We keep losing tenders from water and power utilities for their meter shops and central stores. People there still stack cartons of brass meters and fittings by hand, up to 50 kg each. I want a movable collaborative palletizing robot cell with its own controls and infeed conveyor, about 150 a year. Cartons are 350 × 260 × 218 mm and arrive 570 mm above the floor, give or take 10. It fills two pallets with nine feet each, 1,080 × 1,000 × 143 mm, one each side, to 2.0 m above the floor, six cartons a minute. Cartons up to 10 kg must also go down on their side.

Everything has to stand in 4.3 m across the line by 3.0 m along it and weigh under 700 kg without pallets. It moves between depots on a forklift with 150 × 45 mm forks. The oldest goods doors are 1.5 m wide and 1.8 m high; a few parts may come off for that. There's no fence and people walk past, so the tenders want stop functions to PL d and an assessment to ISO 10218-2. They also want the ISO 9409-1-63-4-M6 tool flange, so a depot can buy its next gripper elsewhere. Sites give us single-phase 220 V at 32 A, air at 0.5 to 0.7 MPa through a 12 mm hose, and rooms up to 35 °C.

Lowest compliant bid usually wins, so aim for a works cost under $28,000. That won't carry expensive tooling at our numbers. We have the usual machine builder's shop: turning, milling, grinding, sheet metal, welding and coating. Around us are foundries, die casters, moulders, extruders, forges, gear cutters and board assemblers. Buy in whatever a specialist makes better.

# The design

**1. The outermost carton sets the loads**

Nine cartons make a 968 × 878 mm layer. The outermost carton centre lies 1,245 mm from the base axis in the bottom layer and 1,272 mm in the mirrored layer above it. With an estimated 7.5 kg gripper and 5 kg last joint, the wrist carries 62.5 kg there. The two lowest layers load the shoulder most, the 2.0 m layer the elbow. An emergency stop loads the grip and the base.

**2. Six axes on a lifting column**

A four-axis palletizer is cheaper but can't lay a carton on its side. Six turning joints can. Two equal 980 mm links keep the elbow above the wrist, clear of the stack.

A fixed pedestal is the simpler mount. Laying 50 kg at 2.0 m, it keeps the elbow within its 614 N m rating only with the shoulder about 1.72 m up. The base joint's cap then stands at 1.85 m, above the 1.8 m door. A 500 mm lift takes the shoulder from 1,307 to 1,807 mm instead. It also does the straight vertical strokes.

**3. What each axis needs and has**

Arm masses are estimates. A joint's rating is the lesser of motor × ratio × 75% and reducer.

- Lift: 184 kg needs 1.8 kN. The servo's 3.2 N m through 40:27 pulleys and a 10 mm lead gives 3.0 kN, or about 2.5 after losses.
- Base: stopping about 140 kg·m² at 2.6 rad/s² takes 370 N m. It has 358 rated, 1,074 peak.
- Shoulder: 62.5 kg × 1.23 m plus 40 kg·m of arm is about 1,150 N m. It has 1,146 rated, 1,960 peak.
- Elbow: about 590 N m when laying at 2.0 m. It has 614 rated, 1,030 peak.
- Forearm roll: 613 N × 0.141 m = 86 N m of 614.
- Wrist pitch: a tipped 10 kg carton asks about 50 N m of 87. A 50 kg carton must hang plumb.
- Tool roll: about 10 N m of 87.

The 133 × 6.35 mm upper arm tube sees about 20 MPa through its screw holes.

**4. One joint pattern in three sizes**

Complete bought joints would save work but cost too much six times over. I buy frameless motors, reducers with output bearings, and brakes, and make what joins them. Large and middle joints have three-disc cycloidal reducers, the wrist strain wave gears. The module enters the barrel from the front; the driver board sits under a cap at the back. Power and CAN run through the hollow shafts.

Eight 10 mm radial dowels carry the shoulder's torque into the next casting: 1,960 / (8 × 0.082) = 3.0 kN each, or 51 MPa in shear through its tapped end. Tilt adds to that. Their holes are reamed through both pieces together, so all eight share.

**5. A lift that holds if its belt breaks**

A 210 × 250 mm aluminium column slides over a steel mast on two rails and four blocks. The blocks stand 225 mm apart, so 1,200 N m about the column gives 5.3 kN at each height, shared by two rails. A ball screw lifts it. The motor brake alone would be lost if the belt broke, so a second brake sits on the screw: 15 N m against the 2.9 that the load turns it with.

**6. Outriggers that come off**

On the deck's own feet, the laden gripper stands 0.80 m outside the tipping line. A stop adds about 280 N at 2 m. Together that is some 107 kg·m against about 155 from a base of 365 kg. With outriggers, which add 35 kg, it is 72 against 296. Each comes off after two M10 screws and a radar plug, which leaves 1,280 mm to go endways through a door. Welded ones would not pass. Two fork tubes, 177.8 × 50.8 mm inside, run through the base.

**7. Grip, stop and speed**

Cups must be rearranged for each carton; a foam pad need not. Its 45 cells of 27 mm span 347 of the carton's 350 mm, so rounded edges can open the ten end cells, and the nine in the middle row cross the flap seam. With every cell sealed they pull 1,550 N at 0.6 bar below the air, against 490 N of weight. A 0.8 mm restrictor in each cell limits what an open one leaks.

The vacuum switch allows a lift at 0.4 bar. Sideways grip is then about (1,030 − 490) × 0.5 = 270 N with every cell sealed. With the end and seam cells open, the other 28 leave only 75 N. Stopping from 90°/s in 0.6 s asks about 230 N, so the base is held to 90°/s with a full carton. The pad needs six rows of nine cells at 38 mm pitch, clear of seam and ends, to hold (1,237 − 490) × 0.5 = 373 N. The base must then be held to 75°/s, where a stop asks about half of that, at 0.2 s more a turn. Six radar heads slow or stop the arm in place of a fence.

**8. A conveyor that squares the carton**

A camera could find a crooked carton, but a pusher is cheaper. It draws the carton against the far side with 340 N; 50 kg sliding at a friction of 0.4 needs 196 N. Ten rollers at 92 mm pitch keep at least three under a carton. One gearmotor drives them all by chain.

**9. Cabinet and supply**

The cabinet stands round the lift and uses floor that the base needs anyway. Two fans move about 85 m³/h, which carries off 400 W at 15 K over the room. The cell is meant to draw 6.7 kW at most; the socket gives 7.0 kVA. But the controller lets the 48 V bus draw 125 A, or 6.0 kW, and lift and conveyor add 0.5. That leaves too little for the supplies' losses and the 24 V side, so the bus limit must come down.

**10. Making it at 150 a year**

- Joint housings and arm foot: A356, sand cast, then milled. A die-casting tool for each shape isn't repaid.
- Column: a 6063-T6 extrusion, which brings its cable ducts with it.
- Base: S235 plate and tube, welded. Cabinet and conveyor: sheet, cut and bent, with rounded corners from the brake.
- Mast: the screw's bearing seat is milled before welding, the rail seats afterwards from its axis, so weld distortion is cut away.
- Motor cases and bearing plates: turned 6061-T6, with the bearing seat and its locating bore or spigot in one chucking.
- Caps: moulded ABS, 300 of each size a year; their three tools are still to be costed.
- Bought: motors, reducers, rails, screw, rollers, drives, safety devices and pneumatics.

**11. Assembly and service**

1. Weld the base; fit outriggers, radar heads and feet.
2. Bolt down the mast with rails, screw and motor. Lower the column over it, tighten the far mounts and grind the near shims to their measured gaps.
3. Fit the electrical plate, then the cabinet and panels.
4. Build and run in each drive module on the bench, then push it into its casting.
5. Build the arm from the foot outward, threading cables as it grows.
6. Fit gripper, conveyor and hoses; set the pusher's throttles; test stops, brakes and radar zones.

Ports let a grease gun reach the rail blocks and ball nut. Panels hang on pins while their screws are out.

**12. Check against the brief**

- 50 kg: to be tested. A stop at full speed can shake the carton off if end and seam cells leak. The shoulder has no margin over its rating. Carrying a carton above the top layer takes the elbow to about 650 N m for seconds, over rating but under peak. The heating of both joints' motors over the worst cycle must be worked out; if it is too high, they need larger motors.
- Both pallets to 2.0 m: reach met; the farthest wrist position, above the top layer, is 1.44 m from the shoulder of 1.96 m available.
- Six a minute: to be tested; I estimate 8 to 9 s a carton.
- 10 kg on its side: torque met, 50 of 87 N m; handling to be tested.
- Carton height: 573 mm, within 560 to 580. A line at 560 needs the rollers 13 mm lower, but the conveyor's feet go down only 9; its legs must be at least 4 mm shorter. The dock posts' round screw holes, which fix its height to the base, must become upright slots.
- Floor: met, 3.84 × 2.61 m of 4.3 × 3.0.
- Mass: estimated at 555 kg, or about 600 as the separate estimates add up; to be weighed.
- Door: missed on the forks, which enter from the side and so carry the cell 1.52 m wide over its welded radar brackets. The front pair must be bolted on, to come off there and be tested when refitted; the cell is then 1.46 m wide with the conveyor's docks unbolted from the deck and the arm along the forks. Endways on skates it passes, 1.28 m wide and about 1.44 m high plus the skates, with outriggers and conveyor off, the upper arm level over the cabinet and the forearm hanging behind.
- Forks: 150 × 45 mm fits the tubes' 177.8 × 50.8; safe carrying is missed until the tubes move, as below.
- Tool flange: met, with four M6 on a 63 mm circle and a 40 mm pilot bore; its pressed-in dowel must be drawn if the next gripper brings its own pin. Mains: not shown until the bus limit is lowered; then to be tested, as 6.7 kW fits 32 A only with a power factor above 0.95. Air: to be tested at 0.5 MPa, where the regulator's own loss leaves less than the 0.5 MPa it is set to. It must be set to 0.4 MPa, with ejector and pressure switch to suit; the pusher keeps 340 × 0.8 = 272 N.
- 35 °C: to be tested; about 50 °C expected inside.
- PL d and ISO 10218-2: to be assessed.
- Cost: not costed; the sum against $28,000 is due before release. The shared joint pattern, sand castings, bent sheet and pusher serve it.

Trade-offs I accept, and what must still change:

- Reducer ratings need the supplier's confirmation.
- The base housing's fatigue strength depends on the foundry's T6 treatment. I estimate 0.88 of its limit with it and about 1.2 without. Thicker, heavier walls must bring the treated casting under two thirds of that limit, with each one's hardness tested.
- The front fork carries most of the weight, which can tip a truck sideways; both tubes must move forward until the cell balances midway between them, while the rear feet stay where they are. The front radar cables, which come up where the front tube will then lie, need another way into the cabinet.
- Cut edges of deck and panels need hand brushing before powder.
- Finger access at the first roller, the forearm's clearance to a cable and the small cap's gate beside its seal are still to be checked. The roller needs a fixed guard against fingertips.

The model below lacks these changes. Next:

1. Redraw pad, base housing, fork tubes, conveyor legs, dock posts and roller guard, and lower the limits on base speed and bus current.
2. Change radar brackets and air parts.

Release waits for both, the cost sum and the motors' heating.

design.py (build123d, millimetres) builds the pieces and their assembly, and ends with product, the parts list, where each made piece names the folder of its shop programs. Part 1 of 5:

FILE: design.py
"""Portable collaborative palletizing cell: six-axis arm on a lifting column, control cabinet, infeed conveyor."""

import functools
import math
from collections import defaultdict, namedtuple
from dataclasses import dataclass, replace

from build123d import *


# ---------------------------------------------------------------- stock and threads

THIN, SKIN, GAUGE, STRIP, PLATE_5, PLATE_6, PLATE_10, PLATE_13, PLATE_16, PLATE_19 = 1.52, 1.9, 2.66, 3.04, 4.76, 6.35, 9.53, 12.7, 15.88, 19.05
PITCH = {2: 0.4, 3: 0.5, 4: 0.7, 5: 0.8, 6: 1.0, 8: 1.25, 10: 1.5, 12: 1.75, 16: 2.0, 20: 1.5}  # M20 is the conduit thread of EN 60423
CORE = {2: 1.6, 3: 2.5, 4: 3.3, 5: 4.2, 6: 5.0, 8: 6.8, 10: 8.5, 12: 10.2, 16: 14.0, 20: 18.5}
CLEAR = {3: 3.4, 4: 4.5, 5: 5.5, 6: 6.6, 8: 9.0, 10: 11.0, 12: 13.5, 16: 17.5}
CLINCH = {4: (5.4, 7.9, 2), 5: (6.4, 8.7, 2), 6: (8.7, 11, 4)}  # self-clinching nuts: shank, body, height
FLUSH = 0.4  # a countersunk head lies this far under the face
LEAD_IN = 0.5  # chamfer on seats and spigots
PLASTIC_PRESS = 0.1  # oversize of a plastic bush or cartridge in its seat
UP, DOWN, FORE, AFT, NEAR, FAR = (0, 0, 1), (0, 0, -1), (-1, 0, 0), (1, 0, 0), (0, -1, 0), (0, 1, 0)


# ---------------------------------------------------------------- arm joints


@dataclass(frozen=True)
class Size:
    """One size of joint. z runs from the barrel's front face toward the cap, and the spout points along x."""

    name: str  # its size number
    barrel: float
    bulge: float  # the barrel is drawn out this far on the side away from the spout, for plugs and cable
    chin: float  # where the bulge begins
    length: float  # front face to the top of the cap
    wall: float
    cap_low: float  # the slanted seam of the cap, at the bulge
    cap_high: float  # and over the spout
    cap_screw: int
    socket: float  # bore of the spout that this joint's output goes into
    socket_depth: float
    radial: tuple  # thread, length, count
    pins: tuple  # diameter and length of the dowels between the radial screws, which carry the joint's torque and tilt in shear
    # The drive module
    flange: float  # thickness of the reducer's flange
    bolts: tuple  # thread, length, count, circle
    bore: float
    ring: float  # depth of the barrel's thick front ring
    gear: float  # depth of the reducer in the barrel
    stage: float  # length of its three cycloidal discs, or of its wave generator
    output: float
    output_bolts: tuple
    web: float
    rim: float
    pilot: float
    wave: float
    key: tuple  # width, length
    case: float
    case_screw: int
    stator: tuple  # outside, air gap diameter, length
    bearing: tuple  # name, bore, outside
    shaft_bore: float
    tube: tuple  # outside, wall, turned ends
    bush: float  # outside of the plain bearing on the tube's rear end
    brake: tuple  # outside, height
    studs: float  # circle
    board: float
    legs: float  # pitch of the bridge's three legs on the board


LARGE = Size("50", 184, 36, 62, 235, 6, 155, 215, 4, 164, 20, (6, 20, 8), (10, 20), 12, (8, 20, 16, 163), 148, 24, 74, 32, 120, (10, 20, 16, 100), 9, 20, 44, 100, (5, 20), 144, 4, (128, 80, 62), ("6808", 40, 52), 31, (28.575, 2, 28), 32, (90, 22), 104, 116, 24)
MEDIUM = Size("40", 160, 32, 50, 200, 6, 135, 183, 4, 140, 16, (5, 20, 8), (8, 20), 10, (6, 16, 18, 141), 126, 20, 62, 32, 100, (10, 20, 12, 80), 8, 18, 38, 82, (5, 20), 122, 4, (106, 66, 46), ("6807", 35, 47), 26, (23.812, 2, 22), 25, (80, 22), 104, 116, 24)
SMALL = Size("25", 116, 26, 24, 152, 5, 99, 139, 3, 98, 14, (4, 16, 6), (5, 16), 8, (4, 12, 10, 101), 88, 16, 34, 12, 70, (6, 16, 8, 56), 7, 14, 26, 54, (4, 12), 84, 3, (70, 44, 26), ("6805", 25, 37), 18, (15.875, 1.5, 15), 17, (56, 22), 72, 80, 13)
DOWEL_SET_BACK = 1.2  # the dowels lie this much deeper in the socket than the screws, clear of the flange's web
DOWEL_PRESS, DOWEL_ROOM = 0.02, 1  # their holes are reamed this much under size, through socket and flange together, and end blind this far behind the pin
SLIP = 0.04  # play of a keyed hub on the rotor shaft
CLOCK_PIN, CLOCK_PIN_L, CLOCK_PROUD = 5, 12, 5  # the dowel that is pressed into each flange, and how far it stands into the reducer's output
CLOCK_PLAY = 0.1  # of the dowel that clocks a flange on its reducer, or the gripper on its flange; the pilot centres and the bolts carry the torque
BUSH_PLAY = 0.06  # left in the cable tube's bush once its seat has closed it
BAND, BAND_LIP, BAND_GAP = 2, 1.8, 0.2  # a sealing band lies between the barrel and a lip behind its seat
BAND_WALL = {LARGE: 3.9, MEDIUM: 3.6, SMALL: 3.2}  # stretched 2% over its seat, its free edge wiping the reducer's flange; drawn with its free bore
MOTOR_LEADS = {LARGE: (5.4, 12), MEDIUM: (4.2, 9.5), SMALL: (2.4, 5.5)}  # each lead, and the hole for all three
RUNNING_GAP, SHOULDER = 1, 3  # between the reducer's flange and the next spout
BEARING_W, WAVE_WASHER, CASE_FLOOR, PLATE_T, PLATE_SPIGOT = 7, 1, 8, 8, 4
HEAD_ROOM, WINDING_ROOM = 2, 8  # before and behind the stator
RING_T, ENCODER_T, SPACER, PAD_T, BOARD_T, BOARD_TAIL = 4, 2, 6, 0.36, 1.6, 16
WING_X0, WING_X1, WING_Y, WING_R = -48, 30, 65, 4  # the large board widens on both sides for its DC link
LINK_CANS = [(x, y) for x in (-38, -23.5, 5.5, 20) for y in (57, -57)] + [(-4.5, y) for y in (23.5, -23.5, 35.5, -35.5)]  # 4.6 A each, against 47 A of ripple at the shoulder's rating
POST_D, POST_ANGLE = 12, 24  # two aluminium posts lead the bridge's heat from the board's carrier to the bearing plate
PLUGS = {"plus": (0.17, 0.7), "minus": (0.17, -0.7), "wrist": (0.38, 0.38), "bus in": (0.62, 0.2), "bus on": (0.62, -0.2), "encoders": (-0.16, 0.8), "brake": (-0.16, -0.8)}  # on the driver board, in board radii
LUG_Z, PLUG_H, MOTOR_PLUG = 12, 9, (20, 4.5)  # over the board: a wire in its ring lug, the top of a mated plug; the motor plug's length and its leads' height
CAP_WALL, CAP_EDGE, CAP_GAP, CAP_DRAFT = 2.5, 7, 2.8, 1
SEAL_W, SEAL_T = 5, 4  # a sponge strip on the casting's edge, which the cap's rim squeezes by 30%

# A casting: the spout's axis over the front face, the spout's length, its diameter at the barrel, the blend, and the tube that it takes
Shell = namedtuple("Shell", "size height reach root blend tube")
UPPER_TUBE, FOREARM_TUBE, TUBE_WALL = 133.35, 95.25, 6.35
SPIGOT, SPIGOT_PLAY, SPIGOT_WALL, TUBE_SCREW_AT = 36, 0.3, 10, 16
UPPER_SCREWS, FOREARM_SCREWS = (6, 16, 8), (5, 16, 6)  # under the conduit clamps
J1 = Shell(LARGE, 106, 114, 170, 6, None)
J2 = Shell(LARGE, 90, 228, 170, 10, UPPER_TUBE)
J3 = Shell(MEDIUM, 78, 190, 144, 7, UPPER_TUBE)
J4 = Shell(MEDIUM, 96, 98, 146, 6, None)
J5 = Shell(SMALL, 55, 142, 102, 4, FOREARM_TUBE)
J6 = Shell(SMALL, 60, 74, 104, 4, None)
UPPER_ARM, FOREARM = 980, 980  # axis to axis
CONE, CONE_BORE = 100, 63.5  # the forearm's root, from its socket to the tube
FOOT_H, FOOT_SIDE, FOOT_FLANGE, FOOT_BOLTS = 70, 210, 18, (90, 66)
TOOL_FLANGE, TOOL_CIRCLE, TOOL_PILOT, TOOL_RECESS, TOOL_DOWEL = 80, 63, 40, 6, 6  # ISO 9409-1-63-4-M6
TOOL_H, TOOL_BORE, TOOL_SEAT = 18, 20, 5
CLAMP_W, CLAMP_T, CONDUIT = 20, 0.8, 22
CLAMP_EYES = (195, 275, 195, 190)  # where each clamp's eye stands round its tube, from the shoulder on

LIFTED, STROKE = 300, 500
SHOULDER_LEAN, FOREARM_LEAN = 37, 37  # upper arm from upright, forearm from plumb

# ---------------------------------------------------------------- gripper

STEM_H, STEM_D, STEM_FLANGE, STEM_PILOT = 96, 32, 9, 20
CHAMBER_L, CHAMBER_W, CHAMBER_H, CHAMBER_WALL = 270, 130, 50.8, 14
PAD_L, PAD_W, FOAM_T = 380, 230, 20
CELL_PITCH, CELLS, CELL_D, RESTRICTOR = 40, (9, 5), 27, 0.8  # 1,550 N at 0.6 bar below the air; an open cell leaks 5 L/min
CHANNEL_W, CHANNEL_DEPTH = 26, 11
VACUUM_SWITCH_X = 100
BLOW_OFF_X, BLOW_OFF_BORE, BLOW_OFF_PORT = -100, 2.5, (20, 12)  # behind the non-return valve; 300 L/min fill the 2.2 L from 0.6 bar below the air in 0.3 s
VALVE_SPACER, VALVE_H = 34, 30

# ---------------------------------------------------------------- base

BEAM, BEAM_WALL, BEAM_Z = 63.5, 6.35, 72
DECK_Z = BEAM_Z + BEAM
FLOOR_Z = DECK_Z + PLATE_16  # top of the deck
BEAM_X, DECK_BACK, DECK_HALF, WING = -645, 770, 325, 640
SPAN, OUTER_FOOT, INNER_FOOT, REAR_FOOT, FOOT_BOX = 1915, 1868, (45, 565), 280, 90  # the inner foot stands behind the outrigger, which comes off without it
FISH_FROM, FISH_BOLTS = 228, (248, 300, 400, 615)
FORK_W, REAR_FORK_X = 190.5, 550
RUNNER_Y = 200
RUNNER_L = (REAR_FORK_X - 1.5 * FORK_W - BEAM_X - BEAM / 2) / 2
FRONT_FORK_X = REAR_FORK_X - FORK_W - RUNNER_L
PALLET_STOP, PALLET_STOPS_X = 400, (-400, 250)  # they keep the stacks 20 outside the sweep of the shoulder's cap
RADAR_Y, RADAR_SCREWS, RADAR_HOLE, RADAR_WAYS = 1760, 29, 12, [(-240, -70), (656, -60)]  # the radar heads, and their cables' holes in tubes and deck
RADAR_TURN, RADAR_FOOT, RADAR_LEG, RADAR_AT, RADAR_W = 45, 35, 90, 50, 40  # a bracket turns its head outward
BASE_BRACKET_Y, OUTRIGGER_BRACKET_Y = 285, 1800  # the brackets' bends
DUMP_VALVE, PRESSURE_SWITCH, REGULATOR = (-195, 60), (-195, -20), (-175, 140)  # on the deck, in the cabinet
REGULATOR_SIDE, REGULATOR_BRANCH, REGULATOR_FOOT, REGULATOR_SCREWS = 40, 18, 4, [(-12, -36), (12, -36)]
RESISTOR_AT, RESISTOR_L, RESISTOR_W, RESISTOR_H = (450, -65), 215, 60, 30  # the lift's braking resistor sheds its heat into the deck
RESISTOR_EAR, RESISTOR_EAR_T, RESISTOR_HOLES = 18, 2, 197
DOCK_Y, DOCK_W, DOCK_H, DOCK_BOLTS, DOCK_SCREW_Z = 213, 38, 190, (-660, -590), 172

# ---------------------------------------------------------------- lift

RISER_W, RISER_H, RISER_Y, MAST_BOLTS = 38.1, 47.625, 150, (-105, 100, 305)
BED_X0, BED_X1, BED_HALF = -130, 330, 175
MAST_Z = FLOOR_Z + RISER_H + PLATE_19
MAST_X, MAST_Y, MAST_WALL, MAST_H, RAIL_SEAT = 127, 152.4, 7.938, 872, 1.5
RAIL_W, RAIL_H, RAIL_FROM, RAIL_L, RAIL_PITCH = 23, 22, 26, 828, 60  # profile rail, size 25
BLOCK_W, BLOCK_L, BLOCK_H, BLOCK_HOLES, BLOCKS_AT = 48, 84, 40, 35, (50, 275)
MOUNT_BOSS, MOUNT_D, MOUNT_T, MOUNT_CIRCLE, MOUNT_SEAT = 66, 96, 8, 82, 1  # a mount reaches each block through a window in the column, from a milled seat
MOUNT_SHIM, MOUNT_HOLE, MOUNT_WINDOW = 1.5, 7, 67.5  # each shim is ground to the gap measured at its block, and the mount floats 0.75 each way until its screws are tight
NIPPLE_AT, GREASE_PORT = 57, 12  # a block's nipple over its middle, and the hole for the grease gun
BUFFER_H, TOP_BUFFER_D, TOP_BUFFER_H, END_PLATE_T = 22, 38, 15, 6
COLUMN_X, COLUMN_Y, COLUMN_H, COLUMN_WALL, COLUMN_R = 210, 250, 856, 6, 10
COLUMN_Z = MAST_Z + BUFFER_H + LIFTED
COLUMN_BOLT, COLUMN_CORNER, COLUMN_FLANK = (90, 110), 30, 8
DUCT_X, DUCT_HALF, DUCT_WALL = 69, 17.5, 3  # two closed chambers of the extrusion keep leads and hose off the mast
RAIL_Y = MAST_Y / 2 - RAIL_SEAT
SCREW_D, SCREW_LEAD, NUT_AT, NUT_FLANGE, NUT_L = 25, 10, 75, 12, 70
SCREW_TOP = NUT_AT + STROKE + NUT_L + TOP_BUFFER_H
PUSH_D, PUSH_BORE, PUSH_CIRCLE = 63.5, 41.275, 52
PUSH_HEAD, PUSH_HEAD_D, PUSH_PILOT, PUSH_PIN_AT = 14, 68, 4, 24  # a pin in the head takes the ball nut's torque
SWIVEL_H, PUSH_FLOAT = 8.5, 1.5  # spherical washers on both faces of the arm plate let the push tube lean 3 degrees and shift this far before it is clamped
SUPPORT_PILOT, SUPPORT_CIRCLE, SUPPORT_H = 57, 76, 40
SUPPORT_SEAT = SUPPORT_PILOT + 0.2  # milled before the mast is welded on, with room for the weld's shrinkage
SCREW_BRAKE = replace(LARGE, bearing=(None, 21, None), key=(6, 20))  # the large joints' brake with a 20 mm bore, on the ball screw itself
SERVO_X, SERVO_SIDE, SERVO_PILOT, SERVO_CIRCLE, SERVO_H = 226, 80, 70, 90, 200
SERVO_SHAFT, SERVO_SLIDE = 40, 5  # its plate slides this far each way to tension the belt
SCREW_PULLEY, SERVO_PULLEY, PULLEY_W, PULLEY_Z = 63, 42, 24, -55  # HTD 5M, 40 and 27 teeth
LIMIT_LEAD = 15  # the upper sensor lets go only when the column's edge is well past its middle
LIMITS_AT, SENSOR_GAP = (BUFFER_H, BUFFER_H + STROKE - LIMIT_LEAD), 3.5  # the column's lower edge switches them just before each buffer
CABLE_WAY, CABLE_HOLE = 72, 25  # up each side of the mast and through the arm plate

# ---------------------------------------------------------------- cabinet (z from the deck)

CAB_X0, CAB_X1, CAB_HALF, CAB_H = -305, 700, 232, 921
SLOPE_X, SLOPE_Z, ROOF_R, ROOF_LIP = 235, 717, 10, 34
CORNER_LEG = 24  # the end walls are bent round the upright corners with the roof's radius, and reach this far along the sides
SLOPE = math.degrees(math.atan2(CAB_H - SLOPE_Z, CAB_X1 - SLOPE_X))
INNER_HALF = CAB_HALF - SKIN
SEAM, BACKING_OUT, BACKING_IN, BACKING_T, FOOT_LIP = 3, 12, 26, PLATE_5, 32
SIDE_WINDOW = [(-233, 32), (658, 32), (658, 670), (252, 848), (-233, 848)]
SIDE_SCREWS = [(-217, 227), (-217, 600), (50, 832), (455, 741), (642, 600), (642, 227), (470, 48), (50, 48)]
END_HALF, FRONT_WINDOW, REAR_WINDOW, END_SCREW_IN = 205, (62, 855), (32, 660), 16
SIDE_VENT, REAR_VENT, MAIN_SWITCH = (268, 718), (0, 145), (388, 692)
VENT_HOLE, VENT_STEP, FAN_SIDE, FAN_HOLES, FAN_DEPTH = 9, 12.5, 120, 105, 38
SCREEN_AT, SCREEN, BUTTON_AT, STOP_Y, BUTTONS_Y = 190, (270, 340), 410, -150, (-70, -10, 50, 110)  # along the slope
SIDE_PINS, END_PIN_Y = [(-150, 832), (150, 832)], 100  # each panel hangs on two pins while its screws are out
LAMP_AT, PANEL_HOLE, GLAND_THREAD = (190, 190), 22.5, 25
CLIP_AT, CLIP_DROP, CLIP_HOLES, LIFT_CONDUIT, COLUMN_CLIP_Z = (220, -150), 20, 26, 25, 130  # the lift's loop of conduit, clamped under the roof and on the column
GLAND, MAINS_INLET, AIR_INLET = (165, 30), (-100, 33), (150, 112)
GEAR_X0, GEAR_X1, GEAR_FLANGE, DIN_Z, DIN_INSET = 335, 666, 40, (545, 655), 8  # electrical plate
GEAR_TOP, STAYS, STAY_L = [(415, 810), (650, 700)], [(375, 780), (646, 618)], 60  # its upper edge follows the console; two stays tie it to the far side's backing
GEAR_Y = INNER_HALF - BACKING_T - STAY_L - GAUGE
SWITCH_BRACKET, SWITCH_SCREWS, SWITCH_SHAFT = 60, 18, 6  # the main switch stays in the cabinet, and its shaft slips out of the handle when the panel comes off

# ---------------------------------------------------------------- conveyor (x from the end stop, z from the frames' underside)

CONVEYOR_AT = (-837, 0, 432)
CONVEYOR_L, CONVEYOR_HALF, NEAR_H, FAR_H, FLANGE_W, GUIDE_W = 963, 386, 166, 235, 50, 25
WEB_Y = CONVEYOR_HALF - GAUGE
ROLLER_D, ROLLER_Z, ROLLER_PITCH, ROLLER_COUNT, LAST_ROLLER = 50, 116, 92, 10, -76
ROLLERS = [LAST_ROLLER - k * ROLLER_PITCH for k in range(ROLLER_COUNT)]
CHAIN_Y, CHAIN_W, CHAIN_T, SPROCKET = -355, 7, 8.5, 48.6  # chain 08B, root circle of 14 teeth
LINK_H, LINK_T = 11.8, 1.6  # its plates
LEG, LEG_WALL, LEG_Y, LEGS_X, LEG_FOOT, TIE_Z, LEG_BOLT = 38.1, 2.5, 364, (-61, -851), 64, 165, 35
DRIVE_X, DRIVE_Z, BOX_W, BOX_H, BOX_BACK, GUARD_END = -582, -70, 140, 136, -336, -126
IDLER, IDLER_Z, DRIVE_SLIDE = 32.6, 28, 4  # root circle of 10 teeth; the return strand falls 5 degrees, clear of the next sprocket's teeth; the motor slides up and down to tension it
IDLER_BORE, IDLER_W, IDLER_SHOULDER = 10, 8, 14  # ball bearing 6000
CHAIN_GUARD_Y, NECK_SLOT, HOLD_DOWN_H = -343, 43, 20.637
COVER_W, COVER_LIP, COVER_X0, COVER_X1, COVER_TOP = 70, 28, -993, -42, 174
COVER_SCREWS, COVER_SCREW_Z = (-905, -500, -75), 156
STOP_Z0, STOP_Z1, STOP_W, STOP_LIP = 10, 218, 36, 23
ROD_D, ROD_Z, RODS_X, BUSH_Y, PUSH_STROKE = 16, 36, (-352, -76), -220, 300
BUSH_H, BUSH_L, BUSH_HOLES = 19, 85, (36, 60)
PUSHER_X0, PUSHER_X1, PUSHER_Y, PUSHER_Z0, PUSHER_Z1, PUSHER_W = -380, -74, -200, 152, 228, 30
POST, POSTS_X = 19.05, (-306, -122)
CYLINDER_X, CYLINDER_SIDE, CYLINDER_Y0, CYLINDER_Y1, LUG_Y = -214, 46, 226, 620, -155
BUTTON_BOX_X, PUSHER_VALVE = -820, (-228, -356)
THROTTLE_D, THROTTLE_L, THROTTLES_X = 12, 22, (-14, 14)  # in the exhausts of the pusher's valve
EYE_AT, EYE_HOLE, SENSOR_BOX, REEDS_Y = (-56, 175), 12, (-150, 358), (266, 566)  # a beam across the whole lane before the stop; the cylinder's end switches
FRAME_HOLES, LEG_HOLE = [(-933, 62), (-933, 76), (-784, 58), (-494, 58)], (20, 28)  # spare holes in the near frame; a cable hole under each leg's head

# ---------------------------------------------------------------- load

PALLET_X, PALLET_Y, PALLET_H = 1080, 1000, 143
CARTON_L, CARTON_W, CARTON_H, CARTON_GAP = 350, 260, 218, 4
FLAP_GAP = 2  # the seam between a carton's top flaps
NEAR_PALLET, FAR_PALLET = (-45, -935), (-45, 905)
NEAR_STACK, FAR_STACK = (-100, -895, 3), (-90, 845, 5)  # middle, layers
PICK_AT = (CONVEYOR_AT[0] - STOP_W - CARTON_L / 2, 228)


# ---------------------------------------------------------------- features

# A drilled hole: full diameter to depth, then the drill's point. A matched one is drilled and reamed with the mating piece screwed on
Drilled = namedtuple("Drilled", "at along d depth thread thread_depth sink ream matched", defaults=(0, 0, 0, False, False))


def clearance(points, along, thread, through, sunk=False):
    return [Drilled(tuple(p), along, CLEAR[thread], through + 1.5, sink=2.24 * thread + 2 * FLUSH if sunk else 0) for p in points]


def tapped(points, along, thread, depth, through=False):
    depth += 2.5 * PITCH[thread] * through
    return [Drilled(tuple(p), along, CORE[thread], depth + 2 * PITCH[thread], thread, depth) for p in points]


def plain(points, along, d, depth, ream=False):
    return [Drilled(tuple(p), along, d, depth, ream=ream) for p in points]


def dowelled(points, along, pin, depth):
    return [Drilled(tuple(p), along, pin - DOWEL_PRESS, depth, ream=True, matched=True) for p in points]


def circle(d, count, z=0.0, start=0.0, centre=(0, 0)):
    """Points evenly spaced on a circle."""
    turns = [math.radians(start + 360 * k / count) for k in range(count)]
    return [(centre[0] + d / 2 * math.cos(a), centre[1] + d / 2 * math.sin(a), z) for a in turns]


def corners(x, y, z=0.0):
    return [(sx * x, sy * y, z) for sx, sy in ((1, 1), (-1, 1), (-1, -1), (1, -1))]


def radial(kind, plane, d, z, count, *sizes, between=False, **options):
    """Holes of that kind round a cylinder on the plane's z axis, pointing inward."""
    holes = []
    for p in circle(d, count, z, 0 if between else 180 / count):
        at = plane.from_local_coords(p)
        holes += kind([at], tuple((plane.from_local_coords((0, 0, z)) - at).normalized()), *sizes, **options)
    return holes


def revolved(profile, plane=Plane.XY):
    """The solid of a closed (radius, z) profile about the plane's z axis."""
    return plane.location * Solid.revolve(Face(Wire.make_polygon([(r, 0, z) for r, z in profile])), 360, Axis.Z)


def turn(profile, plane=Plane.XY, mode=Mode.ADD):
    add(revolved(profile, plane), mode=mode)


def disc(d, z0, z1, bore=0.0, plane=Plane.XY, mode=Mode.ADD):
    turn([(bore / 2, z0), (d / 2, z0), (d / 2, z1), (bore / 2, z1)], plane, mode)


def slab(x0, x1, y0, y1, z0, z1, mode=Mode.ADD):
    with Locations(((x0 + x1) / 2, (y0 + y1) / 2, (z0 + z1) / 2)):
        Box(abs(x1 - x0), abs(y1 - y0), abs(z1 - z0), mode=mode)


def prism(points, z0, z1, plane=Plane.XY, radius=0.0, mode=Mode.ADD):
    """A polygon with rounded corners, extruded from z0 to z1 on the plane."""
    with BuildSketch(plane.offset(z0)) as outline:
        Polygon(*[p[:2] for p in points], align=None)
        if radius:
            fillet(outline.vertices(), radius)
    extrude(outline.sketch, z1 - z0, dir=plane.z_dir, mode=mode)


def rectangle(x0, x1, y0, y1):
    return [(x0, y0), (x1, y0), (x1, y1), (x0, y1)]


def pierce(points, d, plane=Plane.XY, through=PLATE_19):
    """Round cut-outs through a sheet that lies on the plane."""
    add([Solid.make_cylinder(d / 2, 2 * through, Plane(plane.from_local_coords((p[0], p[1], -through)), z_dir=plane.z_dir)) for p in points], mode=Mode.SUBTRACT)


def pierce_slots(points, d, slide, plane=Plane.XY, angle=0, through=PLATE_19):
    """Slots in which something of that diameter slides so far each way."""
    with BuildSketch(plane) as slots, Locations([p[:2] for p in points]):
        SlotCenterToCenter(2 * slide, d, angle)
    extrude(slots.sketch, through, both=True, mode=Mode.SUBTRACT)


def drill(holes):
    tools = []
    for h in holes:
        r, mouth = h.d / 2, (h.thread or h.d) / 2
        profile = [(0, 0), (h.sink / 2, 0), (mouth, h.sink / 2 - mouth)] if h.sink else [(0, 0), (mouth, 0)]
        if h.thread:
            profile += [(mouth, h.thread_depth), (r, h.thread_depth)]
        tools.append(revolved(profile + [(r, h.depth), (0, h.depth + 0.6 * r)], Plane(h.at, z_dir=h.along)))
    add(tools, mode=Mode.SUBTRACT)
    return holes


def shifted(path, by, closed=False):
    """The path moved to its left, with mitred corners."""
    points = [Vector(*p) for p in path]
    ways = [(b - a).normalized() for a, b in zip(points, points[1:] + points[:1])]
    lefts = [Vector(-w.Y, w.X) for w in ways]
    pairs = zip(lefts[-1:] + lefts[:-1], lefts) if closed else zip(lefts[:1] + lefts[:-1], lefts[:-1] + lefts[-2:-1])
    return [tuple(p + (a + b) * (by / (1 + a.dot(b))))[:2] for p, (a, b) in zip(points, pairs)]


def folded(path, t, radius, z0, z1, plane):
    """Sheet bent along a path on the plane, with its thickness on the path's left, from z0 to z1."""
    other = shifted(path, t)
    with BuildSketch(plane.offset(z0)) as section:
        Polygon(*path, *other[::-1], align=None)
        for a, b, c, d in zip(path, path[1:], path[2:], other[1:]):
            left = (b[0] - a[0]) * (c[1] - b[1]) > (b[1] - a[1]) * (c[0] - b[0])
            for corner, r in ((b, radius + t * left), (d, radius + t * (not left))):
                fillet(section.vertices().sort_by_distance((*corner, 0))[0], r)
    extrude(section.sketch, z1 - z0, dir=plane.z_dir)


def chamfered(profile, *which):
    """The profile with a lead-in at the listed corners."""
    out = []
    for k, p in enumerate(profile):
        if k not in which:
            out.append(p)
            continue
        for q in (profile[k - 1], profile[(k + 1) % len(profile)]):
            out.append(tuple(Vector(*p) + (Vector(*q) - Vector(*p)).normalized() * LEAD_IN)[:2])
    return out


def finished(builder, holes=(), **more):
    """The piece, with its drilled holes and its turned profile or stock section at hand."""
    part = builder.part
    part.holes = list(holes)
    vars(part).update(more)
    return part


def turned_piece(profile, holes=()):
    with BuildPart() as piece:
        turn(profile)
        if holes:
            drill(holes)
    return finished(piece, holes, profile=profile)


def box_tube(w, h, wall, length, holes=(), r=None):
    """A length of rectangular tube along z: w along x, h along y."""
    r = r or 1.5 * wall
    with BuildPart() as piece:
        with BuildSketch():
            RectangleRounded(w, h, r)
            RectangleRounded(w - 2 * wall, h - 2 * wall, r - wall, mode=Mode.SUBTRACT)
        extrude(amount=length)
        if holes:
            drill(holes)
    return finished(piece, holes, stock={"type": "box", "w": w, "h": h, "wall": wall, "r": r})


def flat_plate(outline, t, holes=(), radius=0.0, cut=()):
    """A plate on z = 0; cut lists (points, diameter) of holes that are cut with the outline."""
    with BuildPart() as piece:
        prism(outline, 0, t, radius=radius)
        for points, d in cut:
            pierce(points, d)
        if holes:
            drill(holes)
    return finished(piece, holes)


def ring(d, bore, z0, z1):
    with BuildPart() as piece:
        disc(d, z0, z1, bore)
    return finished(piece)


def loop_outline(wheels, t):
    """A closed belt or chain, anticlockwise round (x, y, radius) wheels; a negative radius bears on its back."""
    def outline(off):
        rims = [(Vector(x, y), r + off if r > 0 else r - t + off) for x, y, r in wheels]
        spans = []
        for (a, ra), (b, rb) in zip(rims, rims[1:] + rims[:1]):
            way = (b - a).normalized().rotate(Axis.Z, math.degrees(math.asin((ra - rb) / (b - a).length)))
            right = Vector(way.Y, -way.X)
            spans.append((a + right * ra, b + right * rb, way))
        edges = []
        for (start, end, way), following in zip(spans, spans[1:] + spans[:1]):
            edges += [Edge.make_line(start, end), Edge.make_tangent_arc(end, way, following[0])]
        return Wire(edges)

    return Face(outline(t), [outline(0)])


# ---------------------------------------------------------------- standard parts

SOCKET_HEAD = {3: (5.5, 2.5), 4: (7, 3), 5: (8.5, 4), 6: (10, 5), 8: (13, 6), 10: (16, 8), 12: (18, 10)}  # head, key
BUTTON_HEAD = {4: (7.6, 2.2), 5: (9.5, 2.75), 6: (10.5, 3.3), 8: (14, 4.4)}  # head, height
SMALL_KEY = {3: 2, 4: 2.5, 5: 3, 6: 4, 8: 5, 10: 6}


def hexagon(across, z0, z1, mode=Mode.ADD):
    prism(circle(across / math.cos(math.pi / 6), 6), z0, z1, mode=mode)


def make_screw(standard, d, length):
    r = d / 2
    with BuildPart() as screw:
        if standard == "ISO4762":
            head, key = SOCKET_HEAD[d]
            top, shape = d, [(r, 0), (head / 2, 0), (head / 2, d)]
        elif standard == "ISO7380":
            (head, top), key = BUTTON_HEAD[d], SMALL_KEY[d]
            shape = [(r, 0), (head / 2, 0), (head / 2, 0.2 * top), (0.38 * head, 0.7 * top), (0.22 * head, top)]
        else:
            top, key, shape = 0, SMALL_KEY[d], [(r, -0.62 * d), (1.12 * d, 0)]
        turn([(0, -length), (r, -length), *shape, (0, top)])
        hexagon(key, top - 0.42 * d, top, Mode.SUBTRACT)
    return finished(screw)


def make_nut(d, across, height, pitch=None):
    with BuildPart() as nut:
        hexagon(across, 0, height)
        disc(d, 0, height, mode=Mode.SUBTRACT)
    return finished(nut, threads=[(False, d, pitch, 0, height)] if pitch else [])


def make_clinch_nut(d):
    shank, body, height = CLINCH[d]
    return turned_piece([(d / 2, -0.9), (shank / 2, -0.9), (shank / 2, 0), (body / 2, 0), (body / 2, height), (d / 2, height)])


def make_dowel(d, length):
    return turned_piece(chamfered([(0, 0), (d / 2, 0), (d / 2, length), (0, length)], 1, 2))


def make_pull_dowel(d, length):
    """Tapped for a puller; the flat that lets the air out of a blind hole is left off"""
    thread = {5: 3, 8: 5, 10: 6}[d]
    return turned_piece([(0, 2 * thread), (CORE[thread] / 2, 2 * thread), (CORE[thread] / 2, 0), (d / 2, 0), (d / 2, length - 1.5), (d / 2 - 0.4, length), (0, length)])


def make_stud(d, across, height, pin=6):
    """Hexagon spacer, threaded pin below and tapped above."""
    with BuildPart() as stud:
        hexagon(across, 0, height)
        disc(d, -pin, 0)
        disc(d, height - 2.5 * d, height, mode=Mode.SUBTRACT)
    return finished(stud, threads=[(True, d, PITCH[d], 0, -pin), (False, d, PITCH[d], height, height - 2.5 * d)])


# ---------------------------------------------------------------- the drive module's stations along z

Stack = namedtuple("Stack", "floor stator case_end plate brake encoder carrier driver face seam")


def stack(s):
    floor = s.gear + CASE_FLOOR
    case_end = floor + HEAD_ROOM + s.stator[2] + WINDING_ROOM
    brake = case_end + PLATE_T + s.brake[1]
    encoder = brake + RING_T + 2
    carrier, face = encoder + ENCODER_T + SPACER, -s.flange - RUNNING_GAP
    return Stack(floor, floor + HEAD_ROOM, case_end, case_end + PLATE_T, brake, encoder, carrier, carrier + STRIP + PAD_T, face, face - SHOULDER)


def flange_points(s, z):
    return circle(s.bolts[3], s.bolts[2], z, 180 / s.bolts[2])


def output_points(s, z):
    return circle(s.output_bolts[3], s.output_bolts[2], z, 180 / s.output_bolts[2])


def dowel_point(s, z):
    return circle((s.output_bolts[3] + s.pilot) / 2, 1, z)


def plate_points(s, z):
    """Four through bolts hold bearing plate and motor case on the reducer, outside the stator."""
    return circle((s.case + s.stator[0]) / 2, 4, z, 45)


def brake_points(s, z):
    return circle(s.brake[0] - 9, 3, z, 90)


def stud_points(s, z):
    return circle(s.studs, 3, z)


def post_points(s, z):
    return [circle(s.brake[0] + POST_D + 2.5, 1, z, 180 + side * POST_ANGLE)[0] for side in (1, -1)]


def lead_radius(s):
    """Where the motor's leads come through the bearing plate, on the bulge's side."""
    return s.stator[0] / 2 - MOTOR_LEADS[s][1] / 2 - 1 if s is not SMALL else s.brake[0] / 2 + 3


# ---------------------------------------------------------------- castings and caps


def seam_z(s, x):
    return s.cap_high + (x - s.barrel / 2) * (s.cap_high - s.cap_low) / (s.barrel + s.bulge)


def seam_plane(s, above=0.0):
    return Plane((0, 0, seam_z(s, 0) + above), x_dir=(1, 0, seam_z(s, 1) - seam_z(s, 0)), z_dir=(seam_z(s, 0) - seam_z(s, 1), 0, 1))


def stadium(s, inset, z):
    with BuildSketch(Plane.XY.offset(z)) as outline:
        with Locations((-s.bulge / 2, 0)):
            SlotCenterToCenter(s.bulge, s.barrel - 2 * inset)
    return outline.sketch


def barrel_body(s, inset, z0, z1):
    """The barrel with its bulge, which rises out of it over a conical chin."""
    r, chin = s.barrel / 2 - inset, s.chin + inset
    with BuildPart() as body:
        extrude(stadium(s, inset, z0), z1 - z0)
        turn([(r, z0 - 1), (2 * r, z0 - 1), (2 * r, chin + 0.45 * r), (r, chin)], mode=Mode.SUBTRACT)
    return body.part


def spout_plane(shell):
    return Plane((0, 0, shell.height), x_dir=UP, z_dir=AFT)


def boss_d(s):
    return 3 * s.cap_screw + 3


def cap_points(s):
    """The tops of the three bosses that the cap is screwed to."""
    r = s.barrel / 2 - s.wall - boss_d(s) / 2 + 1
    places = [(r * math.cos(math.pi / 4), side * r * math.sin(math.pi / 4)) for side in (1, -1)] + [(-s.bulge - r, 0)]
    return [(x, y, round(seam_z(s, x)) - 3) for x, y in places]


def spigot_d(tube):
    return tube - 2 * TUBE_WALL - SPIGOT_PLAY


def tube_screws(tube):
    return UPPER_SCREWS if tube == UPPER_TUBE else FOREARM_SCREWS


def socket_holes(s, plane, mouth):
    """Countersunk screws and dowels in turn through a socket's wall, under the sealing band."""
    seat, z, count = s.barrel - 2 * BAND, mouth - s.socket_depth / 2, s.radial[2]
    wall = (seat - s.socket) / 2
    return radial(clearance, plane, seat, z, count, s.radial[0], wall, sunk=True) + radial(dowelled, plane, seat, z - DOWEL_SET_BACK, count, s.pins[0], wall + 1.5, between=True)


def spigot_holes(tube, plane, shoulder, wall=SPIGOT_WALL):
    thread, _, count = tube_screws(tube)
    return radial(tapped, plane, spigot_d(tube), shoulder + TUBE_SCREW_AT, count, thread, wall, through=True)


@functools.cache
def shell_skin(shell, z0, z1):
    """Barrel and spout with the blend between them, from z0 to z1."""
    s = shell.size
    with BuildPart() as skin:
        add(barrel_body(s, 0, z0, z1))
        turn([(0, 1), (shell.root / 2, 1), ((shell.tube or shell.root) / 2, shell.reach), (0, shell.reach)], spout_plane(shell))
        fillet([e for e in skin.edges().filter_by(GeomType.BSPLINE) if e.bounding_box().min.X > 0], shell.blend)
    return skin.part


def collar_profile(shell, end):
    """The seat of the sealing band on a short spout, with its lip."""
    barrel, start = shell.size.barrel / 2, shell.reach - shell.size.socket_depth + 1.5
    seat = barrel - BAND
    return [(shell.root / 2 - 2, barrel - 10), (seat + BAND_LIP, barrel - 2), (seat + BAND_LIP, start - 0.3), (seat, start), (seat, end), (shell.root / 2 - 2, end)]


def shell_room(shell, stock, z0, z1, x1):
    """The cored inside, with that much stock in the front bore, run out to z0, z1 and x1."""
    s = shell.size
    if shell.tube:
        neck = spigot_d(shell.tube) / 2 - SPIGOT_WALL
        way = [(shell.root / 2 - s.wall, 1), (shell.tube / 2 - s.wall + 0.5, shell.reach - 30), (neck, shell.reach - 6), (neck, x1)]
    else:
        way = [(shell.root / 2 - s.wall, 1), (shell.root / 2 - s.wall, x1)]
    with BuildPart() as room:
        add(barrel_body(s, s.wall, 1, z1))
        turn([(0, 1), *way, (0, x1)], spout_plane(shell))
        turn([(0, -1), (s.barrel / 2 - 1, -1), (s.barrel / 2 - 1, s.ring + 8), (s.bore / 2, s.ring), (0, s.ring)], mode=Mode.SUBTRACT)
        disc(s.bore - 2 * stock, z0, s.ring + 6)
        for x, y, z in cap_points(s):
            turn([(0, -6 * s.cap_screw), (boss_d(s) / 2 + 1, -4.5 * s.cap_screw), (boss_d(s) / 2 + 1, 0), (0, 0)], Plane((x, y, z)), Mode.SUBTRACT)
    return room.part


def housing(shell):
    s, plane = shell.size, spout_plane(shell)
    with BuildPart() as casting:
        add(shell_skin(shell, 0, s.length))
        if shell.tube:
            r, end = spigot_d(shell.tube) / 2, shell.reach + SPIGOT
            turn(chamfered([(0, shell.reach), (r, shell.reach), (r, end), (0, end)], 2), plane)
        else:
            turn(collar_profile(shell, shell.reach), plane)
        split(bisect_by=seam_plane(s), keep=Keep.BOTTOM)
        add(shell_room(shell, 0, -1, s.length, shell.reach + SPIGOT + 1), mode=Mode.SUBTRACT)
        turn([(0, 0), (s.bore / 2 + LEAD_IN, 0), (s.bore / 2, LEAD_IN), (0, LEAD_IN)], mode=Mode.SUBTRACT)
        if not shell.tube:
            socket(s, plane, shell.reach)
        flange = tapped(flange_points(s, 0), UP, s.bolts[0], s.bolts[1] - s.flange + s.bolts[0] + 2)
        others = tapped(cap_points(s), DOWN, s.cap_screw, 2.5 * s.cap_screw)
        others += spigot_holes(shell.tube, plane, shell.reach) if shell.tube else socket_holes(s, plane, shell.reach)
        drill(flange + others)
    return finished(casting, others, flange_holes=flange)


def socket(s, plane, mouth):
    r = s.socket / 2
    turn([(0, mouth - s.socket_depth), (r, mouth - s.socket_depth), (r, mouth - LEAD_IN), (r + LEAD_IN, mouth), (0, mouth)], plane, Mode.SUBTRACT)


def make_j1_housing():
    return housing(J1)


def make_j2_housing():
    return housing(J2)


def make_j3_housing():
    return housing(J3)


def make_j4_housing():
    return housing(J4)


def make_j5_housing():
    return housing(J5)


def make_j6_housing():
    return housing(J6)


CAP_SEAT = 8  # a cap screw's head bears this far over its boss


def cap_dome(s, inset):
    with BuildPart() as dome:
        extrude(stadium(s, inset, s.cap_low - 3), s.length - inset - s.cap_low + 3, taper=CAP_DRAFT)
        fillet(dome.edges().group_by(Axis.Z)[-1], CAP_EDGE - inset)
    return dome.part


def cap_wells(s):
    """The screws' holes, with the wells that their heads lie in."""
    hole, well, slope = CLEAR[s.cap_screw] / 2, SOCKET_HEAD[s.cap_screw][0] / 2 + 0.5, math.tan(math.radians(CAP_DRAFT))
    return [revolved([(0, z), (hole, z), (hole + slope * CAP_SEAT, z + CAP_SEAT), (well, z + CAP_SEAT), (well + slope * (s.length - z - CAP_SEAT), s.length), (0, s.length)], Plane((x, y, 0))) for x, y, z in cap_points(s)]


def cap(s):
    post, slope = boss_d(s) / 2 - 1.7, math.tan(math.radians(CAP_DRAFT))
    with BuildPart() as lid:
        add(cap_dome(s, 0))
        add(cap_dome(s, CAP_WALL), mode=Mode.SUBTRACT)
        split(bisect_by=seam_plane(s, CAP_GAP), keep=Keep.TOP)
        for x, y, z in cap_points(s):
            turn([(0, z), (post, z), (post + slope * (s.length - z), s.length - 1), (0, s.length - 1)], Plane((x, y, 0)))
        add(cap_wells(s), mode=Mode.SUBTRACT)
    return finished(lid)


def cap_seal(s):
    with BuildPart() as strip:
        extrude(stadium(s, 0.2, s.cap_low - 3), s.length)
        extrude(stadium(s, SEAL_W, s.cap_low - 3), s.length, mode=Mode.SUBTRACT)
        split(bisect_by=seam_plane(s), keep=Keep.TOP)
        split(bisect_by=seam_plane(s, SEAL_T), keep=Keep.BOTTOM)
    return finished(strip)


def band_width(s):
    return s.flange + RUNNING_GAP + SHOULDER + s.socket_depth - 1.5 - BAND_GAP


def sealing_band(s):
    return ring(s.barrel, s.barrel - 2 * BAND_WALL[s], 0, band_width(s))


# ---------------------------------------------------------------- made parts of a drive module


def motor_case(s):
    z, seat = stack(s), s.bearing[2] / 2 + 0.015
    spigot, lip, stator = s.wave / 2 + 0.48, s.bearing[2] / 2 - 2, s.stator[0] / 2
    profile = [(lip, s.gear - 2), (spigot, s.gear - 2), (spigot, s.gear), (s.case / 2, s.gear), (s.case / 2, z.case_end), (stator, z.case_end), (stator, z.stator), (stator - 1, z.stator), (stator - 1, z.floor), (seat, z.floor), (seat, z.floor - BEARING_W), (lip, z.floor - BEARING_W)]
    half = (z.case_end - s.gear) / 2
    holes = clearance(plate_points(s, z.case_end), DOWN, s.case_screw, half) + clearance(plate_points(s, s.gear), UP, s.case_screw, half)
    return turned_piece(chamfered(profile, 1, 3, 5, 9), holes)

def bearing_plate(s):
    z, seat, spigot = stack(s), s.bearing[2] / 2, s.stator[0] / 2 - 0.02
    front = z.case_end - PLATE_SPIGOT
    pocket = front + BEARING_W + WAVE_WASHER
    profile = [(seat, front), (spigot, front), (spigot, z.case_end), (s.case / 2, z.case_end), (s.case / 2, z.plate), (seat - 3, z.plate), (seat - 3, pocket), (seat, pocket)]
    holes = clearance(plate_points(s, z.plate), DOWN, s.case_screw, PLATE_T + PLATE_SPIGOT)
    holes += tapped(brake_points(s, z.plate) + stud_points(s, z.plate) + post_points(s, z.plate), DOWN, 3, 7.5)
    holes += plain([(-lead_radius(s), 0, z.plate)], DOWN, MOTOR_LEADS[s][1], PLATE_T + PLATE_SPIGOT + 1)
    return turned_piece(chamfered(profile, 0, 1, 4), holes)


def nose_d(s):
    return s.bearing[1] - 1


def keys_at(s):
    """The middles of the keys under the wave generator and the brake's hub."""
    return s.gear - 3 - s.key[1] / 2, stack(s).brake + 0.5 - s.key[1] / 2


def rotor_shaft(s):
    """Its keyed nose slides into the reducer's input, which runs in the reducer's own bearings."""
    z, bore, nose = stack(s), s.shaft_bore / 2, (nose_d(s) - SLIP) / 2
    seat, body, collar = s.bearing[1] / 2 + 0.005, s.bearing[1] / 2 + 1.98, s.bearing[1] / 2 + 4
    front, back, tail = s.gear - s.stage - 6, z.case_end - PLATE_SPIGOT, nose_d(s) / 2 - 0.49
    profile = [(bore, front), (nose, front), (nose, s.gear), (seat, s.gear), (seat, z.floor), (body, z.floor), (body, z.stator), (collar, z.stator), (collar, z.stator + 4), (body, z.stator + 4), (body, back), (seat, back), (seat, z.plate + 2), (nose, z.plate + 2), (nose, z.brake + 1), (tail, z.brake + 1), (tail, z.brake + 1 + RING_T), (bore, z.brake + 1 + RING_T)]
    profile = chamfered(profile, 1, 16)
    with BuildPart() as shaft:
        turn(profile)
        with BuildSketch(Plane(((nose_d(s) - s.key[0]) / 2, 0, 0), x_dir=UP, z_dir=AFT)), Locations([(at, 0) for at in keys_at(s)]):
            SlotOverall(s.key[1], s.key[0])
        extrude(amount=s.key[0], mode=Mode.SUBTRACT)
    return finished(shaft, profile=profile)


def output_ring_z(s):
    return stack(s).encoder + ENCODER_T + 1


def output_back(s):
    return s.gear - s.stage - 8


def cable_tube(s):
    """Its turned ends lie in the reducer's output and in the carrier's bush; the shoulders place it and the output's encoder ring."""
    z, r, end = stack(s), s.tube[0] / 2, s.tube[2] / 2 - 0.01
    front, back, bore = z.face + 2, z.carrier + STRIP, r - s.tube[1]
    tube = turned_piece(chamfered([(bore, front), (end, front), (end, output_back(s)), (r, output_back(s)), (r, output_ring_z(s)), (end, output_ring_z(s)), (end, back), (bore, back)], 1, 6))
    tube.stock = {"type": "tube", "d": s.tube[0], "wall": s.tube[1]}
    return tube


def output_seats(s):
    return clearance(output_points(s, stack(s).face - s.web), UP, s.output_bolts[0], s.web)


def output_flange(s):
    z, spigot, pilot = stack(s), s.socket / 2 - 0.05, s.pilot / 2 - 0.02
    end, recess, bore, rim = z.seam - s.socket_depth + 0.5, s.socket / 2 - s.rim, math.ceil(s.tube[0] - 2 * s.tube[1]) / 2, s.barrel / 2 - BAND
    profile = [(bore, z.face - s.web), (recess, z.face - s.web), (recess, end), (spigot, end), (spigot, z.seam), (rim, z.seam), (rim, z.face), (pilot, z.face), (pilot, z.face + 2), (bore, z.face + 2)]
    holes = output_seats(s) + plain(dowel_point(s, z.face), DOWN, CLOCK_PIN - DOWEL_PRESS, s.web + 1.5, ream=True)
    holes += radial(tapped, Plane.XY, 2 * spigot, z.seam - s.socket_depth / 2, s.radial[2], s.radial[0], s.rim, through=True)
    blind = FLUSH + s.pins[1] + DOWEL_ROOM - (rim - spigot)
    holes += radial(dowelled, Plane.XY, 2 * spigot, z.seam - s.socket_depth / 2 - DOWEL_SET_BACK, s.radial[2], s.pins[0], blind, between=True)
    return turned_piece(chamfered(profile, 0, 3, 8), holes)


def tool_face():
    return stack(SMALL).face - TOOL_H


def tool_dowel(z):
    return [(-TOOL_CIRCLE / 2, 0, z)]


def tool_flange_seats():
    return clearance(output_points(SMALL, tool_face()), UP, SMALL.output_bolts[0], TOOL_H, sunk=True)


def make_tool_flange():
    s, face = SMALL, stack(SMALL).face
    pilot, rim = s.pilot / 2 - 0.02, s.barrel / 2 - BAND
    profile = [(TOOL_PILOT / 2, tool_face()), (TOOL_FLANGE / 2, tool_face()), (TOOL_FLANGE / 2, face - 13), (rim + BAND_LIP, face - TOOL_SEAT - 2), (rim + BAND_LIP, face - TOOL_SEAT), (rim, face - TOOL_SEAT), (rim, face), (pilot, face), (pilot, face + 2), (TOOL_BORE / 2, face + 2)]
    profile += [(TOOL_BORE / 2, tool_face() + TOOL_RECESS), (TOOL_PILOT / 2, tool_face() + TOOL_RECESS)]
    holes = tool_flange_seats() + tapped(circle(TOOL_CIRCLE, 4, tool_face(), 45), UP, 6, 13) + plain(dowel_point(s, face), DOWN, CLOCK_PIN - DOWEL_PRESS, CLOCK_PIN_L - CLOCK_PROUD + DOWEL_ROOM, ream=True)
    holes += plain(tool_dowel(tool_face()), UP, TOOL_DOWEL, 8, ream=True)
    return turned_piece(chamfered(profile, 0, 1, 8), holes)


def make_tool_band():
    return ring(SMALL.barrel, SMALL.barrel - 2 * BAND_WALL[SMALL], 0, SMALL.flange + RUNNING_GAP + TOOL_SEAT - BAND_GAP)


def board_bore(s):
    return 30 if s is not SMALL else 17


def plug_at(s, name):
    if name == "motor":
        return round(s.legs / 2 + 1.5 * (s is SMALL) - s.board / 2 - BOARD_TAIL), 0
    return tuple(round(v * s.board / 2) for v in PLUGS[name])


def board_half(s):
    return s.board / 2 if s is SMALL else WING_Y


def board_outline(s):
    with BuildSketch() as outline:
        with Locations((-BOARD_TAIL / 2, 0)):
            SlotCenterToCenter(BOARD_TAIL, s.board)
        if s is not SMALL:
            Polygon(*rectangle(WING_X0, WING_X1, -WING_Y, WING_Y), align=None)
            fillet([v for v in outline.vertices() if abs(v.Y) > s.board / 4], WING_R)
    return outline.sketch


def driver_board(s):
    with BuildPart() as board:
        extrude(board_outline(s), BOARD_T, dir=UP)
        pierce([(0, 0)], board_bore(s))
        pierce(stud_points(s, 0), 3.2)
    return finished(board)


def terminals(s):
    """The bolt terminals on the driver board; the large one also has a fused outlet for the wrist."""
    return ["plus", "minus"] + ["wrist"] * (s is not SMALL)


def under_board(s, t, bore):
    """The board's outline without the motor socket's end, and with room for the terminals' pins."""
    with BuildPart() as sheet:
        with BuildSketch(), Locations((-BOARD_TAIL / 2, 0)):
            SlotCenterToCenter(BOARD_TAIL, s.board)
        extrude(amount=t)
        split(bisect_by=Plane.YZ.offset(plug_at(s, "motor")[0] + 4.5), keep=Keep.TOP)
        pierce([(0, 0)], bore)
        pierce(stud_points(s, 0), CLEAR[3])
        pierce([plug_at(s, name) for name in terminals(s)], 12 if s is SMALL else 16)
    return finished(sheet)


def board_carrier(s):
    """Spreads the bridge's heat, and holds the bearing of the cable tube's rear end."""
    with BuildPart() as carrier:
        add(under_board(s, STRIP, s.bush))
        holes = drill(clearance(post_points(s, STRIP), DOWN, 3, STRIP, sunk=True))
    return finished(carrier, holes)


def make_board_carrier_50():
    return board_carrier(LARGE)


def make_board_carrier_40():
    return board_carrier(MEDIUM)


def make_board_carrier_25():
    return board_carrier(SMALL)


def make_thermal_pad_50():
    return under_board(LARGE, PAD_T, board_bore(LARGE))


def make_thermal_pad_25():
    return under_board(SMALL, PAD_T, board_bore(SMALL))


def make_cap_50():
    return cap(LARGE)


def make_cap_40():
    return cap(MEDIUM)


def make_cap_25():
    return cap(SMALL)


def make_sealing_band_50():
    return sealing_band(LARGE)


def make_sealing_band_40():
    return sealing_band(MEDIUM)


def make_sealing_band_25():
    return sealing_band(SMALL)


def make_motor_case_50():
    return motor_case(LARGE)


def make_motor_case_40():
    return motor_case(MEDIUM)


def make_motor_case_25():
    return motor_case(SMALL)


def make_bearing_plate_50():
    return bearing_plate(LARGE)


def make_bearing_plate_40():
    return bearing_plate(MEDIUM)


def make_bearing_plate_25():
    return bearing_plate(SMALL)


def make_rotor_shaft_50():
    return rotor_shaft(LARGE)


def make_rotor_shaft_40():
    return rotor_shaft(MEDIUM)


def make_rotor_shaft_25():
    return rotor_shaft(SMALL)


def make_cable_tube_50():
    return cable_tube(LARGE)


def make_cable_tube_40():
    return cable_tube(MEDIUM)


def make_cable_tube_25():
    return cable_tube(SMALL)


def make_output_flange_50():
    return output_flange(LARGE)


def make_output_flange_40():
    return output_flange(MEDIUM)


def make_output_flange_25():
    return output_flange(SMALL)


def make_driver_board_50():
    return driver_board(LARGE)


def make_driver_board_25():
    return driver_board(SMALL)


# ---------------------------------------------------------------- bought parts of a drive module


def reducer_race(s, play):
    """The output's outline, with the crossed roller race round it."""
    r, face, back = s.output / 2 + play, stack(s).face, output_back(s)
    return [(r, face), (r, -1 - play), (r + 4, 3 - play), (r + 4, 5 + play), (r, 9 + play), (r, back + play)]


def reducer_seats(s):
    return clearance(flange_points(s, s.bolts[0] - s.flange), UP, s.bolts[0], s.flange)


def reducer_case(s):
    race, pilot, rim, wave = reducer_race(s, 0.05), s.bore / 2 - 0.02, s.barrel / 2 - BAND - 0.5, s.wave / 2 + 0.5
    with BuildPart() as case:
        turn([(race[0][0], -s.flange), (rim, -s.flange), (rim, 0), (pilot, 0), (pilot, s.ring - 4), (s.case / 2, s.ring - 2), (s.case / 2, s.gear), (wave, s.gear), (wave, race[-1][1]), *race[:0:-1]])
        add([Solid.make_cylinder(SOCKET_HEAD[s.bolts[0]][0] / 2 + 0.4, s.bolts[0], Plane(p)) for p in flange_points(s, -s.flange)], mode=Mode.SUBTRACT)
        holes = drill(plain(flange_points(s, -s.flange), UP, CLEAR[s.bolts[0]], s.flange) + tapped(plate_points(s, s.gear), DOWN, s.case_screw, 14))
    return finished(case, holes)


def reducer_output(s):
    race, face, bore = reducer_race(s, 0), stack(s).face, s.tube[2] / 2 + 0.01
    cup = [(s.wave / 2 + 0.45, race[-1][1]), (s.wave / 2 + 0.45, s.gear - 2.5), (s.wave / 2 - 0.45, s.gear - 2.5), (s.wave / 2 - 0.45, race[-1][1])]
    with BuildPart() as output:
        turn([(s.pilot / 2, face), *race, *cup, (bore, race[-1][1]), (bore, face + 3), (s.pilot / 2, face + 3)])
        holes = drill(tapped(output_points(s, face), UP, s.output_bolts[0], 14) + plain(dowel_point(s, face), UP, CLOCK_PIN + CLOCK_PLAY, CLOCK_PROUD + DOWEL_ROOM))
    return finished(output, holes)


def reducer_input(s):
    with BuildPart() as wave:
        disc(s.wave - 1, output_back(s) + 1, s.gear - 2.5, nose_d(s))
        disc(nose_d(s) + 16, output_back(s) + 0.05, output_back(s) + 1, nose_d(s) + 8)
        slab(0, nose_d(s) / 2 + s.key[0] / 2 + 0.2, -s.key[0] / 2, s.key[0] / 2, 0, s.gear, Mode.SUBTRACT)
    return finished(wave)


def parallel_key(width, length):
    with BuildPart() as key:
        with BuildSketch():
            SlotOverall(length, width)
        extrude(amount=width)
    return finished(key)


def stator(s):
    """The laminations with their potted end windings."""
    outside, gap, length = s.stator[0] / 2 - 0.03, s.stator[1] / 2 + 0.5, s.stator[2]
    return turned_piece([(gap + 2, 0), (outside, 0), (outside, length - 6), (outside - 2, length - 6), (outside - 2, length), (gap + 2, length), (gap, length - 6), (gap, 4)])


def magnet_ring(s):
    return ring(s.stator[1], s.bearing[1] + 4, 4, s.stator[2] - 6)


def bearing_ring(s, outer):
    """The row of balls is drawn as a rib on the inner ring."""
    bore, outside, play = s.bearing[1] / 2, s.bearing[2] / 2, 0.02 * outer
    land, crest, edge = (outside - 1.9 if outer else bore + 1.9), outside - 1.2 + play, BEARING_W / 2 - 1.6 - play
    seat = outside if outer else bore
    return turned_piece([(seat, 0), (land, 0), (land, edge), (crest, edge), (crest, BEARING_W - edge), (land, BEARING_W - edge), (land, BEARING_W), (seat, BEARING_W)])


def wave_washer(s):
    return ring(s.bearing[2] - 0.4, s.bearing[2] - 4.4, 0, WAVE_WASHER)


def brake_body(s):
    r, height, room, bore = s.brake[0] / 2, s.brake[1], s.brake[0] / 2 - 7.5, s.bearing[1] / 2 + 4.5
    with BuildPart() as body:
        turn([(bore, 0), (r, 0), (r, height - 3), (room, height - 3), (room, height - 6.1), (bore, height - 6.1)])
        turn([(room - 1, height - 6.2), (room + 0.1, height - 6.2), (room + 0.1, height), (bore, height), (bore, height - 2.9), (room - 1, height - 2.9)])
        pierce(brake_points(s, 0), CLEAR[3], through=height)
    return finished(body)


def brake_disc(s):
    hub, height, bore = s.bearing[1] / 2 + 4, s.brake[1], nose_d(s) / 2
    with BuildPart() as lining:
        disc(2 * hub, 2, height + 1, 2 * bore)
        disc(s.brake[0] - 18, height - 6, height - 3, 2 * bore)
        slab(0, bore + s.key[0] / 2 + 0.2, -s.key[0] / 2, s.key[0] / 2, 0, height + 1, Mode.SUBTRACT)
    return finished(lining)


def encoder_ring(s, on_rotor):
    """It slides on against a shoulder, and a set screw holds it."""
    r, bore = s.bearing[2] / 2 + 1, nose_d(s) / 2 - 0.48 if on_rotor else s.tube[2] / 2
    return turned_piece([(bore, 0), (r, 0), (r, RING_T), (bore, RING_T)], tapped([(0, r, RING_T / 2)], NEAR, 2, r - bore + 0.5))


def encoder_board(s):
    with BuildPart() as board:
        disc(s.studs + 8, 0, ENCODER_T, s.tube[0] + 3)
        pierce(stud_points(s, 0), 3.2)
        slab(-s.studs, post_points(s, 0)[0][0] + POST_D / 2 + 1, -s.studs, s.studs, 0, ENCODER_T, Mode.SUBTRACT)
    return finished(board)


def make_heat_post():
    height = stack(LARGE).carrier - stack(LARGE).plate
    with BuildPart() as post:
        disc(POST_D, 0, height)
        disc(3, -6, 0)
        holes = drill(tapped([(0, 0, height)], DOWN, 3, 8))
    return finished(post, holes, threads=[(True, 3, PITCH[3], 0, -6)])


# ---------------------------------------------------------------- foot, tubes and forearm root

FOOT_DRAFT = 1.5
FOOT_BORE = LARGE.socket - 6
FOOT_GLAND_Z, FOOT_SPOT_X, FOOT_SPOT_D, FOOT_SPOT_DEPTH = 35, -90, 30, 5  # the spot face under the conduit's gland
FITTING_THREAD, FITTING_NECK, FITTING_BORE, FITTING_SOCKET = 20, 10, 15, 18
FITTING_D, FITTING_L, FITTING_FLATS = 27, 25, 9


def foot_points(z):
    return corners(*FOOT_BOLTS, z) + corners(*FOOT_BOLTS[::-1], z)


def foot_blank(stock):
    """The foot's outside, with stock on its underside, band seat and mouth."""
    seat, rise = LARGE.barrel / 2 - BAND + BAND_LIP, FOOT_H - FOOT_FLANGE
    neck = seat + rise * math.tan(math.radians(FOOT_DRAFT))
    with BuildPart() as blank:
        with BuildSketch(Plane.XY.offset(-stock)):
            RectangleRounded(FOOT_SIDE + 0.052 * stock, FOOT_SIDE + 0.052 * stock, 16)
        extrude(amount=FOOT_FLANGE + stock, taper=FOOT_DRAFT)
        turn([(0, 1), (neck + 3, 1), (neck + 3, FOOT_FLANGE), (neck, FOOT_FLANGE + 4), (seat - 0.1, FOOT_H + 5), (0, FOOT_H + 5)])
        split(bisect_by=Plane.XY.offset(FOOT_H + stock), keep=Keep.BOTTOM)
    return blank.part


def fitting_seat():
    return Plane((FOOT_SPOT_X, 0, FOOT_GLAND_Z), FAR, FORE)
